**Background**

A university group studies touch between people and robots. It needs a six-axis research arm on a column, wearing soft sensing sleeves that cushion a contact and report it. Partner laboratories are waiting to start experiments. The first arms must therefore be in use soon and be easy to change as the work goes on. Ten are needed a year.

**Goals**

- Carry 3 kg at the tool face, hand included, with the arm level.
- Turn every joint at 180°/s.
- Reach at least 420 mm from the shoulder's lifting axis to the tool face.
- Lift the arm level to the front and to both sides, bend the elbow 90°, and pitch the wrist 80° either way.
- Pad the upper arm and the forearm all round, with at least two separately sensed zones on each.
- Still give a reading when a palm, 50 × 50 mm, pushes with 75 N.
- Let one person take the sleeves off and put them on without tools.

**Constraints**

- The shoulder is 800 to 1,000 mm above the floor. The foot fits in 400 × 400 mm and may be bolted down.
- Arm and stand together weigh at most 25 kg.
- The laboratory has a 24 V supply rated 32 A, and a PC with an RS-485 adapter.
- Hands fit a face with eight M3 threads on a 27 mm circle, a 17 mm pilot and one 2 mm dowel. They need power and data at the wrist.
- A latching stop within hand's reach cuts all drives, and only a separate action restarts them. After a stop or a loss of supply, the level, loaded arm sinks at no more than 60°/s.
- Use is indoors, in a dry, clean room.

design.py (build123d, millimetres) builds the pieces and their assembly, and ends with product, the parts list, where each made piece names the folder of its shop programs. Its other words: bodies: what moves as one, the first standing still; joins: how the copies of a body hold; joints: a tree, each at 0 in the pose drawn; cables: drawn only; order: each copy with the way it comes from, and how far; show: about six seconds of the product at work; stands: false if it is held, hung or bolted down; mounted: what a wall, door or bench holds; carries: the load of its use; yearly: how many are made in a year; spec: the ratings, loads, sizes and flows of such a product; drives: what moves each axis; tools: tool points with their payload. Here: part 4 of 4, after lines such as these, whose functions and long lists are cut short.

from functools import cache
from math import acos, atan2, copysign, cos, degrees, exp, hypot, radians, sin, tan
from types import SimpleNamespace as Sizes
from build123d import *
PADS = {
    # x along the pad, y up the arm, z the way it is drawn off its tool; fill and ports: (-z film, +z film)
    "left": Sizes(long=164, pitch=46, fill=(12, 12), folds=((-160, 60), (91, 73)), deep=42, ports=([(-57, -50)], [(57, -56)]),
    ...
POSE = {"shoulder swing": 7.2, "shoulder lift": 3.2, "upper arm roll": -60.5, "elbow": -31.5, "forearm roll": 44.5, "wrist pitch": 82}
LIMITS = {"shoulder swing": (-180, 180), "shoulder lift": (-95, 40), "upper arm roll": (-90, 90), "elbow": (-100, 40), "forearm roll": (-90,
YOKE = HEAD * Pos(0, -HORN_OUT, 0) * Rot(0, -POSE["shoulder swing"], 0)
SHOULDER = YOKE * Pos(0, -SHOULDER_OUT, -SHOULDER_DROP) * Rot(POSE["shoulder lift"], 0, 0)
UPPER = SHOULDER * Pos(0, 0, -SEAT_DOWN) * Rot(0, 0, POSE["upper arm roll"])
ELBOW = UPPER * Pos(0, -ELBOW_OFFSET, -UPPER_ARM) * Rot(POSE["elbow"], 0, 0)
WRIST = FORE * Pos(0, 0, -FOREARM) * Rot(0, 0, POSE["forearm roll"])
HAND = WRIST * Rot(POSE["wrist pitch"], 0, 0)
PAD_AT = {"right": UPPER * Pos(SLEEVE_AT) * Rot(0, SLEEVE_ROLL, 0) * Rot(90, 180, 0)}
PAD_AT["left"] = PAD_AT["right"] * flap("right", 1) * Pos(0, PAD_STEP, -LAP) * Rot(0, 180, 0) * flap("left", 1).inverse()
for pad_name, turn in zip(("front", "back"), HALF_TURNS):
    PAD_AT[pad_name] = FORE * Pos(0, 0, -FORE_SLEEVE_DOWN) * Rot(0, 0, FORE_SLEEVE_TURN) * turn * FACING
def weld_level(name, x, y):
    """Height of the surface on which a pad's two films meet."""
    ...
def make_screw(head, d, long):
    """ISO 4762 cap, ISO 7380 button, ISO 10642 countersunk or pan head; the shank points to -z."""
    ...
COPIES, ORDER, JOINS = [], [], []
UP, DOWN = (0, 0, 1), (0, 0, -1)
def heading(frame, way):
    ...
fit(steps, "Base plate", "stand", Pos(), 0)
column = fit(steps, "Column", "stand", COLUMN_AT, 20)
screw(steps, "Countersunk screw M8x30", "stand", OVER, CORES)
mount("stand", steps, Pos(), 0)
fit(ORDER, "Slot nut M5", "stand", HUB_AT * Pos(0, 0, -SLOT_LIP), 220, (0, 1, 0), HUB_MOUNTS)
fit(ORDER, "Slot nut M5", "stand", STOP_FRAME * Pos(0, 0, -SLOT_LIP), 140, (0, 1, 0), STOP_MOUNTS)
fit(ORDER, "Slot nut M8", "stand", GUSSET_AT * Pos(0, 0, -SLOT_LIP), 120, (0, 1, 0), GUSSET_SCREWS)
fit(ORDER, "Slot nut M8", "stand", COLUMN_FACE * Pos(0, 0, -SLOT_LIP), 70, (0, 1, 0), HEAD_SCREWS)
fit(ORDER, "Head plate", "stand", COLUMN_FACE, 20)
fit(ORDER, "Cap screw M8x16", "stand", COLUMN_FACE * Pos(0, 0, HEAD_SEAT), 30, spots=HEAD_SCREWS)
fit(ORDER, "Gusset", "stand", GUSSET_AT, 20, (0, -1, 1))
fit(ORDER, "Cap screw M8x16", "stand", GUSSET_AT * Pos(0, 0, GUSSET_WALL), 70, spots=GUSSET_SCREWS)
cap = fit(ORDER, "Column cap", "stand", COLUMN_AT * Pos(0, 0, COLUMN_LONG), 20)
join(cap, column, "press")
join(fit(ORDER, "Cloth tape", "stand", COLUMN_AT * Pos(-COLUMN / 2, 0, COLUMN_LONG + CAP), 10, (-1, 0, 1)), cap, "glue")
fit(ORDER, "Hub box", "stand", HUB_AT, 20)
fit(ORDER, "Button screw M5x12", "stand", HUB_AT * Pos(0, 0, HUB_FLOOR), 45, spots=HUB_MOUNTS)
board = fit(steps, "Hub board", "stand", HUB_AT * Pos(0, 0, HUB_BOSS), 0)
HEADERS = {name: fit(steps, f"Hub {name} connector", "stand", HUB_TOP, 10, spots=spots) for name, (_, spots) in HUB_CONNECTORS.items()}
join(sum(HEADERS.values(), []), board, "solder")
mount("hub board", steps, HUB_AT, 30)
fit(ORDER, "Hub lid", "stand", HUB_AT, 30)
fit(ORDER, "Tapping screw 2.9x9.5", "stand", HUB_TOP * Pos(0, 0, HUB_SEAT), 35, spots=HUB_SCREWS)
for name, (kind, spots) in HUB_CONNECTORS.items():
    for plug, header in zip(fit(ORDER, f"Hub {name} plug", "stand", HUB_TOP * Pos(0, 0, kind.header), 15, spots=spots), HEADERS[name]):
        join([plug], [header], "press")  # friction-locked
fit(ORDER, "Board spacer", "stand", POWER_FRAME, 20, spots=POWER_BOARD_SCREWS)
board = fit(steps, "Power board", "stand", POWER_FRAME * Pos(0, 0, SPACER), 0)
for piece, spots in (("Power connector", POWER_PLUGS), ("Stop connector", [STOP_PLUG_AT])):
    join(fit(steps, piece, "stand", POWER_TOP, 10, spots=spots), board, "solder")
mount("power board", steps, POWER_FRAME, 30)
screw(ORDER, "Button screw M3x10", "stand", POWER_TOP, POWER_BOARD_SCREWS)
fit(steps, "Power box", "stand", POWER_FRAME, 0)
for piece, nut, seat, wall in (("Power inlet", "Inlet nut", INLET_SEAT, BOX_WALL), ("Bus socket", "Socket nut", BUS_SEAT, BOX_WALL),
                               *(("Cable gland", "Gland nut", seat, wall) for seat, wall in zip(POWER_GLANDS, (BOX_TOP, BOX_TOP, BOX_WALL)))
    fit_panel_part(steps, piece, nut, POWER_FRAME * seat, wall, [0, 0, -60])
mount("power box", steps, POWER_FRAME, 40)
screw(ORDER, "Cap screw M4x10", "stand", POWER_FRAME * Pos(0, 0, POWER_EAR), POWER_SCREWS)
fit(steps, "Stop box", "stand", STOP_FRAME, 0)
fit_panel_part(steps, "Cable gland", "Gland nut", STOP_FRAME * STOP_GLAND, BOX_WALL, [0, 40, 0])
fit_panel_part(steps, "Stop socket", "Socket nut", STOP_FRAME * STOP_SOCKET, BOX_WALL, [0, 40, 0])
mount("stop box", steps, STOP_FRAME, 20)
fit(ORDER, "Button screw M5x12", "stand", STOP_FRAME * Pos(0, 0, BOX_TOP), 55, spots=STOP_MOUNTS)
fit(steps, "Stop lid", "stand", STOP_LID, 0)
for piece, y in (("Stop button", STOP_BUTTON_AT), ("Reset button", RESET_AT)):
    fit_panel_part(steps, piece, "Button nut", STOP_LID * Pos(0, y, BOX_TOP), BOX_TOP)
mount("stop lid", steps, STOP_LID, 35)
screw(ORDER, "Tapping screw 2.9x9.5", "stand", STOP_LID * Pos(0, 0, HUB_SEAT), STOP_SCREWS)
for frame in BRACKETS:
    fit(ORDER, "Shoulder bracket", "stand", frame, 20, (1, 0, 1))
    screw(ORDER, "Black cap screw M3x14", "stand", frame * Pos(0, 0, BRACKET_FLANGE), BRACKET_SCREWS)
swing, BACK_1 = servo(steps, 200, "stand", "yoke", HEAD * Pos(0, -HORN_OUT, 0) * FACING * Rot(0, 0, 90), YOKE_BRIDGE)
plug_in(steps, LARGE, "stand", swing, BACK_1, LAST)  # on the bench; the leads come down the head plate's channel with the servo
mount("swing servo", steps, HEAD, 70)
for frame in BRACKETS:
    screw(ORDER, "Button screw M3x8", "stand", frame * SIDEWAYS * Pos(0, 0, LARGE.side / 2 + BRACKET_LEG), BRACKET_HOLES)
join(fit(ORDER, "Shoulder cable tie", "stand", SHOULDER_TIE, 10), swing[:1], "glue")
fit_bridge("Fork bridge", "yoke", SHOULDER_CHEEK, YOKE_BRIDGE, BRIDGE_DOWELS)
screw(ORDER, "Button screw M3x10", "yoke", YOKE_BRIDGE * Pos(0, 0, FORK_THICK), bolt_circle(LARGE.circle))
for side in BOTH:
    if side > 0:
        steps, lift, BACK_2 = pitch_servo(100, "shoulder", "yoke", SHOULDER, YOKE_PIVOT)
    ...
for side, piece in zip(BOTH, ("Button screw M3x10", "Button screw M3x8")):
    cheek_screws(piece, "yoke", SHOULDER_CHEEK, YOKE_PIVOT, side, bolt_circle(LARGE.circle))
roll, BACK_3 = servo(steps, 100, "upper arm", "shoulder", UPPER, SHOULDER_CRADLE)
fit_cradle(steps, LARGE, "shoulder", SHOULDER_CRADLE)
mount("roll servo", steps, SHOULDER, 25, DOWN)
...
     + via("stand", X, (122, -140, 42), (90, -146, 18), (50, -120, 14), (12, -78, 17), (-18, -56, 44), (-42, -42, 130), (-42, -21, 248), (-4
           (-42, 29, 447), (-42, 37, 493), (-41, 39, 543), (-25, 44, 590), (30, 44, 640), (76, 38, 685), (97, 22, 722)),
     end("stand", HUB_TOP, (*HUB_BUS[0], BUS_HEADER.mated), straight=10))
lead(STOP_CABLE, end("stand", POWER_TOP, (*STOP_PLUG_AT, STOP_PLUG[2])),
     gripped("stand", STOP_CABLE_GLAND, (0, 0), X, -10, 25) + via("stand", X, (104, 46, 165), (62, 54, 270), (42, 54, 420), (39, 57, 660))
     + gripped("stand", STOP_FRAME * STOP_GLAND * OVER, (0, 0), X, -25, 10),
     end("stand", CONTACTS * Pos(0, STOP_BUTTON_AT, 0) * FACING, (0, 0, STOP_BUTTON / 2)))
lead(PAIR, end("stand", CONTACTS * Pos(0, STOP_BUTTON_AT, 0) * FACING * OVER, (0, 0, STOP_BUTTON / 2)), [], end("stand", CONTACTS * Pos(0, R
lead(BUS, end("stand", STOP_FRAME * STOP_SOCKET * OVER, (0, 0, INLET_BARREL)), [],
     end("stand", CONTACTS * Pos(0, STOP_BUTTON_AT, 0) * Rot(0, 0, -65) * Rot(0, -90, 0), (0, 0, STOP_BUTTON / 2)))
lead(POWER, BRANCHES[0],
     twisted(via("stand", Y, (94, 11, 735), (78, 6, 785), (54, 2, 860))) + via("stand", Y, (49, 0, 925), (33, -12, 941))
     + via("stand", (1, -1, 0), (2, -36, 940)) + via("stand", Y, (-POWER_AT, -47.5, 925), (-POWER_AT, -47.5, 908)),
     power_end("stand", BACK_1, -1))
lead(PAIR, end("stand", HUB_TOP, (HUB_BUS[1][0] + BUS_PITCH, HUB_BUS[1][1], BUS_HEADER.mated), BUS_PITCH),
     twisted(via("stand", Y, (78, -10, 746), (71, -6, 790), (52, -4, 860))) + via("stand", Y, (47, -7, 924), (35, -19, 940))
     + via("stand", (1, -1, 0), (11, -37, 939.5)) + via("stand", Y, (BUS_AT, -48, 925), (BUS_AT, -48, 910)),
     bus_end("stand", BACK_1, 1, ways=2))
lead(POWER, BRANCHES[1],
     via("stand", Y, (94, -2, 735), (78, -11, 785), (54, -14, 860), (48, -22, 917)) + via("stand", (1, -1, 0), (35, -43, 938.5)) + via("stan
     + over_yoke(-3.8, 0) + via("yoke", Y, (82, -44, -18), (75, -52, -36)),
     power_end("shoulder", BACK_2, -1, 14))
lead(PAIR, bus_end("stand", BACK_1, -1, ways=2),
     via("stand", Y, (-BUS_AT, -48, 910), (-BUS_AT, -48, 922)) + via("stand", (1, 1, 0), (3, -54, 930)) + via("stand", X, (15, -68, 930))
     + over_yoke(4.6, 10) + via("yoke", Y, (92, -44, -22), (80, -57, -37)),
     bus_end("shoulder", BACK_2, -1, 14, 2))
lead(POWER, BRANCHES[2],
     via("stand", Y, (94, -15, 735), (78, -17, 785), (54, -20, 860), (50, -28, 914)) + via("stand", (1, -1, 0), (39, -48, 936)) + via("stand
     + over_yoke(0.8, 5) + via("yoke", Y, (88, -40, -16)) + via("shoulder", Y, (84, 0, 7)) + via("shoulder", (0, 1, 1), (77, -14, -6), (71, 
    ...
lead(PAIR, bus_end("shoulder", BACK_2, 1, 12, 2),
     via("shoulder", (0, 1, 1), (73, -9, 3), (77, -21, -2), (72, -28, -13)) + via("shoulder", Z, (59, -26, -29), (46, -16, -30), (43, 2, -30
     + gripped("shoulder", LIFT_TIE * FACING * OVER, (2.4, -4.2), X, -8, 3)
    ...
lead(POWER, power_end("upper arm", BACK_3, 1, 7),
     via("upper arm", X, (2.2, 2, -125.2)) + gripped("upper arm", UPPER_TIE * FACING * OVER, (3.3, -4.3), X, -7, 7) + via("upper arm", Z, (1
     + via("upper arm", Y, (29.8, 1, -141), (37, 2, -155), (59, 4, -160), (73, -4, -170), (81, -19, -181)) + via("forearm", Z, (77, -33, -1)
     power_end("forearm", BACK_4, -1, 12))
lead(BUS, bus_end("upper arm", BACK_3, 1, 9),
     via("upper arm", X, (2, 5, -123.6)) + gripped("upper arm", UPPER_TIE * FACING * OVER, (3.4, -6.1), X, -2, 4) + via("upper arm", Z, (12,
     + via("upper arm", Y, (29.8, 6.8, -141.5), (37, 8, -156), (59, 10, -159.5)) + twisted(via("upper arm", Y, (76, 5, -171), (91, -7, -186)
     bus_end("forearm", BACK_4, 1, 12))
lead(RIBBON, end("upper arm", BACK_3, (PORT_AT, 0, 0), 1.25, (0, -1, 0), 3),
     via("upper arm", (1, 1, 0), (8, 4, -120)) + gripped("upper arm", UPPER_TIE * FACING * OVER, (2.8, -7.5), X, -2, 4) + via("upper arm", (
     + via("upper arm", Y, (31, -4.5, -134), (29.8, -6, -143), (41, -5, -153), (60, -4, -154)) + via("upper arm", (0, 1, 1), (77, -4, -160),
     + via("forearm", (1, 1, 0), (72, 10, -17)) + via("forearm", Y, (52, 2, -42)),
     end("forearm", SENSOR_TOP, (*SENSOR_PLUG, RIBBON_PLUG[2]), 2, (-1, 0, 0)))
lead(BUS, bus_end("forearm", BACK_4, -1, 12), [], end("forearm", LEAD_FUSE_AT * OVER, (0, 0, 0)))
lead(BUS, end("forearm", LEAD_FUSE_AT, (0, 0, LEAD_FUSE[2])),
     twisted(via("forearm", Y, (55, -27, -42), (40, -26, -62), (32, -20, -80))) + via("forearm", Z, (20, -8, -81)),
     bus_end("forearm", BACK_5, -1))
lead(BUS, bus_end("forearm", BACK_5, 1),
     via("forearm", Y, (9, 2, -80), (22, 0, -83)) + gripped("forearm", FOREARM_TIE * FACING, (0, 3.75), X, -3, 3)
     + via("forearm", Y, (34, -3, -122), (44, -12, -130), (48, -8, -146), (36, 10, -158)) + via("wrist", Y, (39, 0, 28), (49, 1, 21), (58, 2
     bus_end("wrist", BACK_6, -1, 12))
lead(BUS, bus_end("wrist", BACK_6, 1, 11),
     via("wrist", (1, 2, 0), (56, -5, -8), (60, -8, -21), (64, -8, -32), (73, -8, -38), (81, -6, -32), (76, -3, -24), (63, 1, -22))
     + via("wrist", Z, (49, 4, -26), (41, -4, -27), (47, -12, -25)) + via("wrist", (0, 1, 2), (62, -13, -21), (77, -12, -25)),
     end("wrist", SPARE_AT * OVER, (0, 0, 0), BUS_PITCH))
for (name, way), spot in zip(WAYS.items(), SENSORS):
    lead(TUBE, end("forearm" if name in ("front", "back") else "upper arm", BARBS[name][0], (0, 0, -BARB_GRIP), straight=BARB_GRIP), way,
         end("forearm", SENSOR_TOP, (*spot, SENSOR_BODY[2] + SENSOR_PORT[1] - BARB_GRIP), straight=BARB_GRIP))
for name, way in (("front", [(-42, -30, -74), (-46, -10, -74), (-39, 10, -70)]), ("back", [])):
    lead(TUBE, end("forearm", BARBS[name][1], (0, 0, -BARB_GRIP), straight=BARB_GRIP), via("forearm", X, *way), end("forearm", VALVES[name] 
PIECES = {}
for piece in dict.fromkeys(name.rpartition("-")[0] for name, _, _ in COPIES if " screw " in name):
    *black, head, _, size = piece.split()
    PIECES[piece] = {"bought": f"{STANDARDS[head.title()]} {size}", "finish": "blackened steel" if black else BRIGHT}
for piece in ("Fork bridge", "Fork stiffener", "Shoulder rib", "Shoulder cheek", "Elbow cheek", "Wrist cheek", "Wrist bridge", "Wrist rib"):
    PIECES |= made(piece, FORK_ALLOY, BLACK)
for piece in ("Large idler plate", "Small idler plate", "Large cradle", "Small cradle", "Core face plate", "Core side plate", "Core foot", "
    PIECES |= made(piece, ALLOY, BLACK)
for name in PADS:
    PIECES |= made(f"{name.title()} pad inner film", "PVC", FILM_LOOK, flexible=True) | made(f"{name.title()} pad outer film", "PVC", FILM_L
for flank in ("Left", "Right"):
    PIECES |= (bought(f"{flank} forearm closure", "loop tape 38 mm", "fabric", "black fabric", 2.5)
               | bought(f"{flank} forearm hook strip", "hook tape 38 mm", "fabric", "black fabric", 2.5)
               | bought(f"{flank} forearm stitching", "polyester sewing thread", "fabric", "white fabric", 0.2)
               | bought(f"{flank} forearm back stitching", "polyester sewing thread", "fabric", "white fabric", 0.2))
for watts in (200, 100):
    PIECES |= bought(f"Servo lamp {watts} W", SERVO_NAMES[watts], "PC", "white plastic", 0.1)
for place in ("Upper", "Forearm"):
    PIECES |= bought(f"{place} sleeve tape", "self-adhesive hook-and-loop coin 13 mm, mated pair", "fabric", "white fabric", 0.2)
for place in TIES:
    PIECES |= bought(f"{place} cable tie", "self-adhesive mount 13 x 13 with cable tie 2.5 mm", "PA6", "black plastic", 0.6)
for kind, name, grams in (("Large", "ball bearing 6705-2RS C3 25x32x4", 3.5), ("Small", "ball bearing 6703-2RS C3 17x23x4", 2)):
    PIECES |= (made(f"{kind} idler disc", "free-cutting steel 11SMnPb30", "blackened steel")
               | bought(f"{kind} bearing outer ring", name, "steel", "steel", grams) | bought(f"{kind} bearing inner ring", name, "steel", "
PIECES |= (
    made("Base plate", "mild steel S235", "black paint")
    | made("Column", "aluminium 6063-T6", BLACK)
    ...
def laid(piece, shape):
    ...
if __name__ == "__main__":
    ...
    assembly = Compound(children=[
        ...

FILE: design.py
        *laid("Cap screw M3x25", make_screw("cap", 3, 25)),  # Cap screw M3x25
        *laid("Cap screw M4x10", make_screw("cap", 4, 10)),  # Cap screw M4x10
        *laid("Cap screw M8x16", make_screw("cap", 8, 16)),  # Cap screw M8x16
        *laid("Countersunk screw M8x30", make_screw("sunk", 8, 30)),  # Countersunk screw M8x30
        *laid("Tapping screw 2.9x9.5", make_screw("pan", 2.9, 9.5)),  # Tapping screw 2.9x9.5
    ])

LINKS = ["stand", "yoke", "shoulder", "upper arm", "forearm", "wrist", "tool fork"]
AXES = [(YOKE, (0, -1, 0), swing, 44), (SHOULDER, (1, 0, 0), lift, 25), (UPPER, UP, roll, 25), (ELBOW, (1, 0, 0), elbow, 25), (WRIST, UP, twist, 5), (HAND, (1, 0, 0), wrist, 5)]
PAYLOAD, PEAK, CHARGE = 3, 1.4, 0.086  # kg; peak over rated torque; bar in the pads
ARM_GRAMS, STAND_GRAMS = 5500, 15500  # both are estimates

product = {
    "name": "Column-mounted six-axis research arm with air-filled sensing sleeves",
    "yearly": 10,
    "pieces": PIECES,
    "bodies": {link: [name for name, body, _ in COPIES if body == link] for link in LINKS},
    "joins": JOINS,
    # The ranges are the controller's, axis by axis, and it keeps the arm off the column. They are for the upper sleeve shut: open, it meets the stand
    # some 15 degrees from this pose. From 60 degrees of wrist pitch on, the tool fork can push the forearm sleeve's soft rim aside.
    "joints": [{"name": name, "type": "hinge", "on": on, "moves": moves, "at": list(frame.position), "axis": heading(frame, axis), "range": [limit - POSE[name] for limit in LIMITS[name]]}
               for name, on, moves, (frame, axis, _, _) in zip(POSE, LINKS, LINKS[1:], AXES)],
    # Rated: the servos' continuous torque. The peak is an estimate. Both leave out the swing's cap of 32 N m, which doesn't limit a stop's braking. These servos have no brakes: stopped, they drive the power board's braking resistor,
    # and the level arm with its payload sinks at 45 degrees a second at most.
    "drives": [{"joint": name, "by": parts, "rated": torque, "peak": PEAK * torque, "speed": 180, "brake": False} for name, (_, _, parts, torque) in zip(POSE, AXES)],
    "tools": [{"on": "Wrist bridge-1", "at": list(TOOL_FACE.position), "payload_kg": PAYLOAD}],
    "carries": [{"on": ["Wrist bridge-1"], "newtons": round(9.81 * PAYLOAD)}],
    # 24 V, 32 A from the outside supply (540 W of servos: 22.5 A, 31.5 A at peak, 25.8 A with the swing capped): power inlet, power board (35 A fuse, two stop relays in series), 4 mm2 pair, hub board.
    # The hub has three branches, each with a 15 A fuse, a 1.5 mm2 pair and 15 A plugs: to J1 (11.7 A at peak, 6 A capped), to J2 (5.8 A), and to J3 and on to J4 (14 A with the wrist).
    # The two 20 W servos take 24 V, 2.3 A at peak, through the four-wire bus lead from J4 and its 3 A fuse. Each servo holds its own driver and both encoders; none has a brake.
    # RS-485: bus socket, white lead, hub board, then a data pair to J1, J2 and J3, which joins no two branches, and the four-wire lead on to J6 and the spare plug for a hand.
    # The stop cable's six cores: each of the stop button's two contacts lies in the coil circuit of one relay, and either cuts all six drives; the reset button has the third pair.
    # The second stop's two contacts lie in series with the first's, through the stop socket; with its plug out, the drives stay dead.
    # Only the reset button starts them again, through a precharge resistor, and not if the first relay has stuck. A chopper burns what the drives feed back above 27 V.
    # If the supply fails, the second relay drops before the rail is down to 12 V, and the arm is braked as after a stop.
    # 3.3 V, 20 mA from the analogue port of J3: the ribbon feeds the sensor board and brings back the four pressures; a clear tube joins each chamber to its sensor.
    "cables": CABLES,
    "order": ORDER,

    "show": [
        {"move": {"shoulder lift": -40, "wrist pitch": -82}, "seconds": 1.3},
        {"move": {"upper arm roll": 45, "elbow": -45, "shoulder swing": -25}, "seconds": 1.3},
        {"move": {"forearm roll": -100, "wrist pitch": -120, "shoulder swing": 15}, "seconds": 1.3},
        {"move": {"forearm roll": 0, "wrist pitch": -82, "upper arm roll": 0, "elbow": 0, "shoulder swing": 0}, "seconds": 1.3},
        {"move": {"shoulder lift": 0, "wrist pitch": 0}, "seconds": 1.1}],
    "stands": False,
    "mounted": ["Base plate-1"],
    "spec": {"grams": ARM_GRAMS + STAND_GRAMS, "volts": 24, "watts": 620,
             "loads": [{"joint": name, "newton_metres": PEAK * axis[3]} for name, axis in zip(POSE, AXES)],
             # each chamber is a closed room, charged through its check valve; its one way out is the tube to its sensor
             "flows": [{"of": "air", "bar": CHARGE, "in": list((PAD_AT[name] * Pos(x, y, weld_level(name, x, y))).position), "out": list((barb * Pos(0, 0, -1)).position), "bore": 1}
                       for name, (barb, *_) in BARBS.items() for x, y in [(PADS[name].pitch / 2, 0)]]},
}
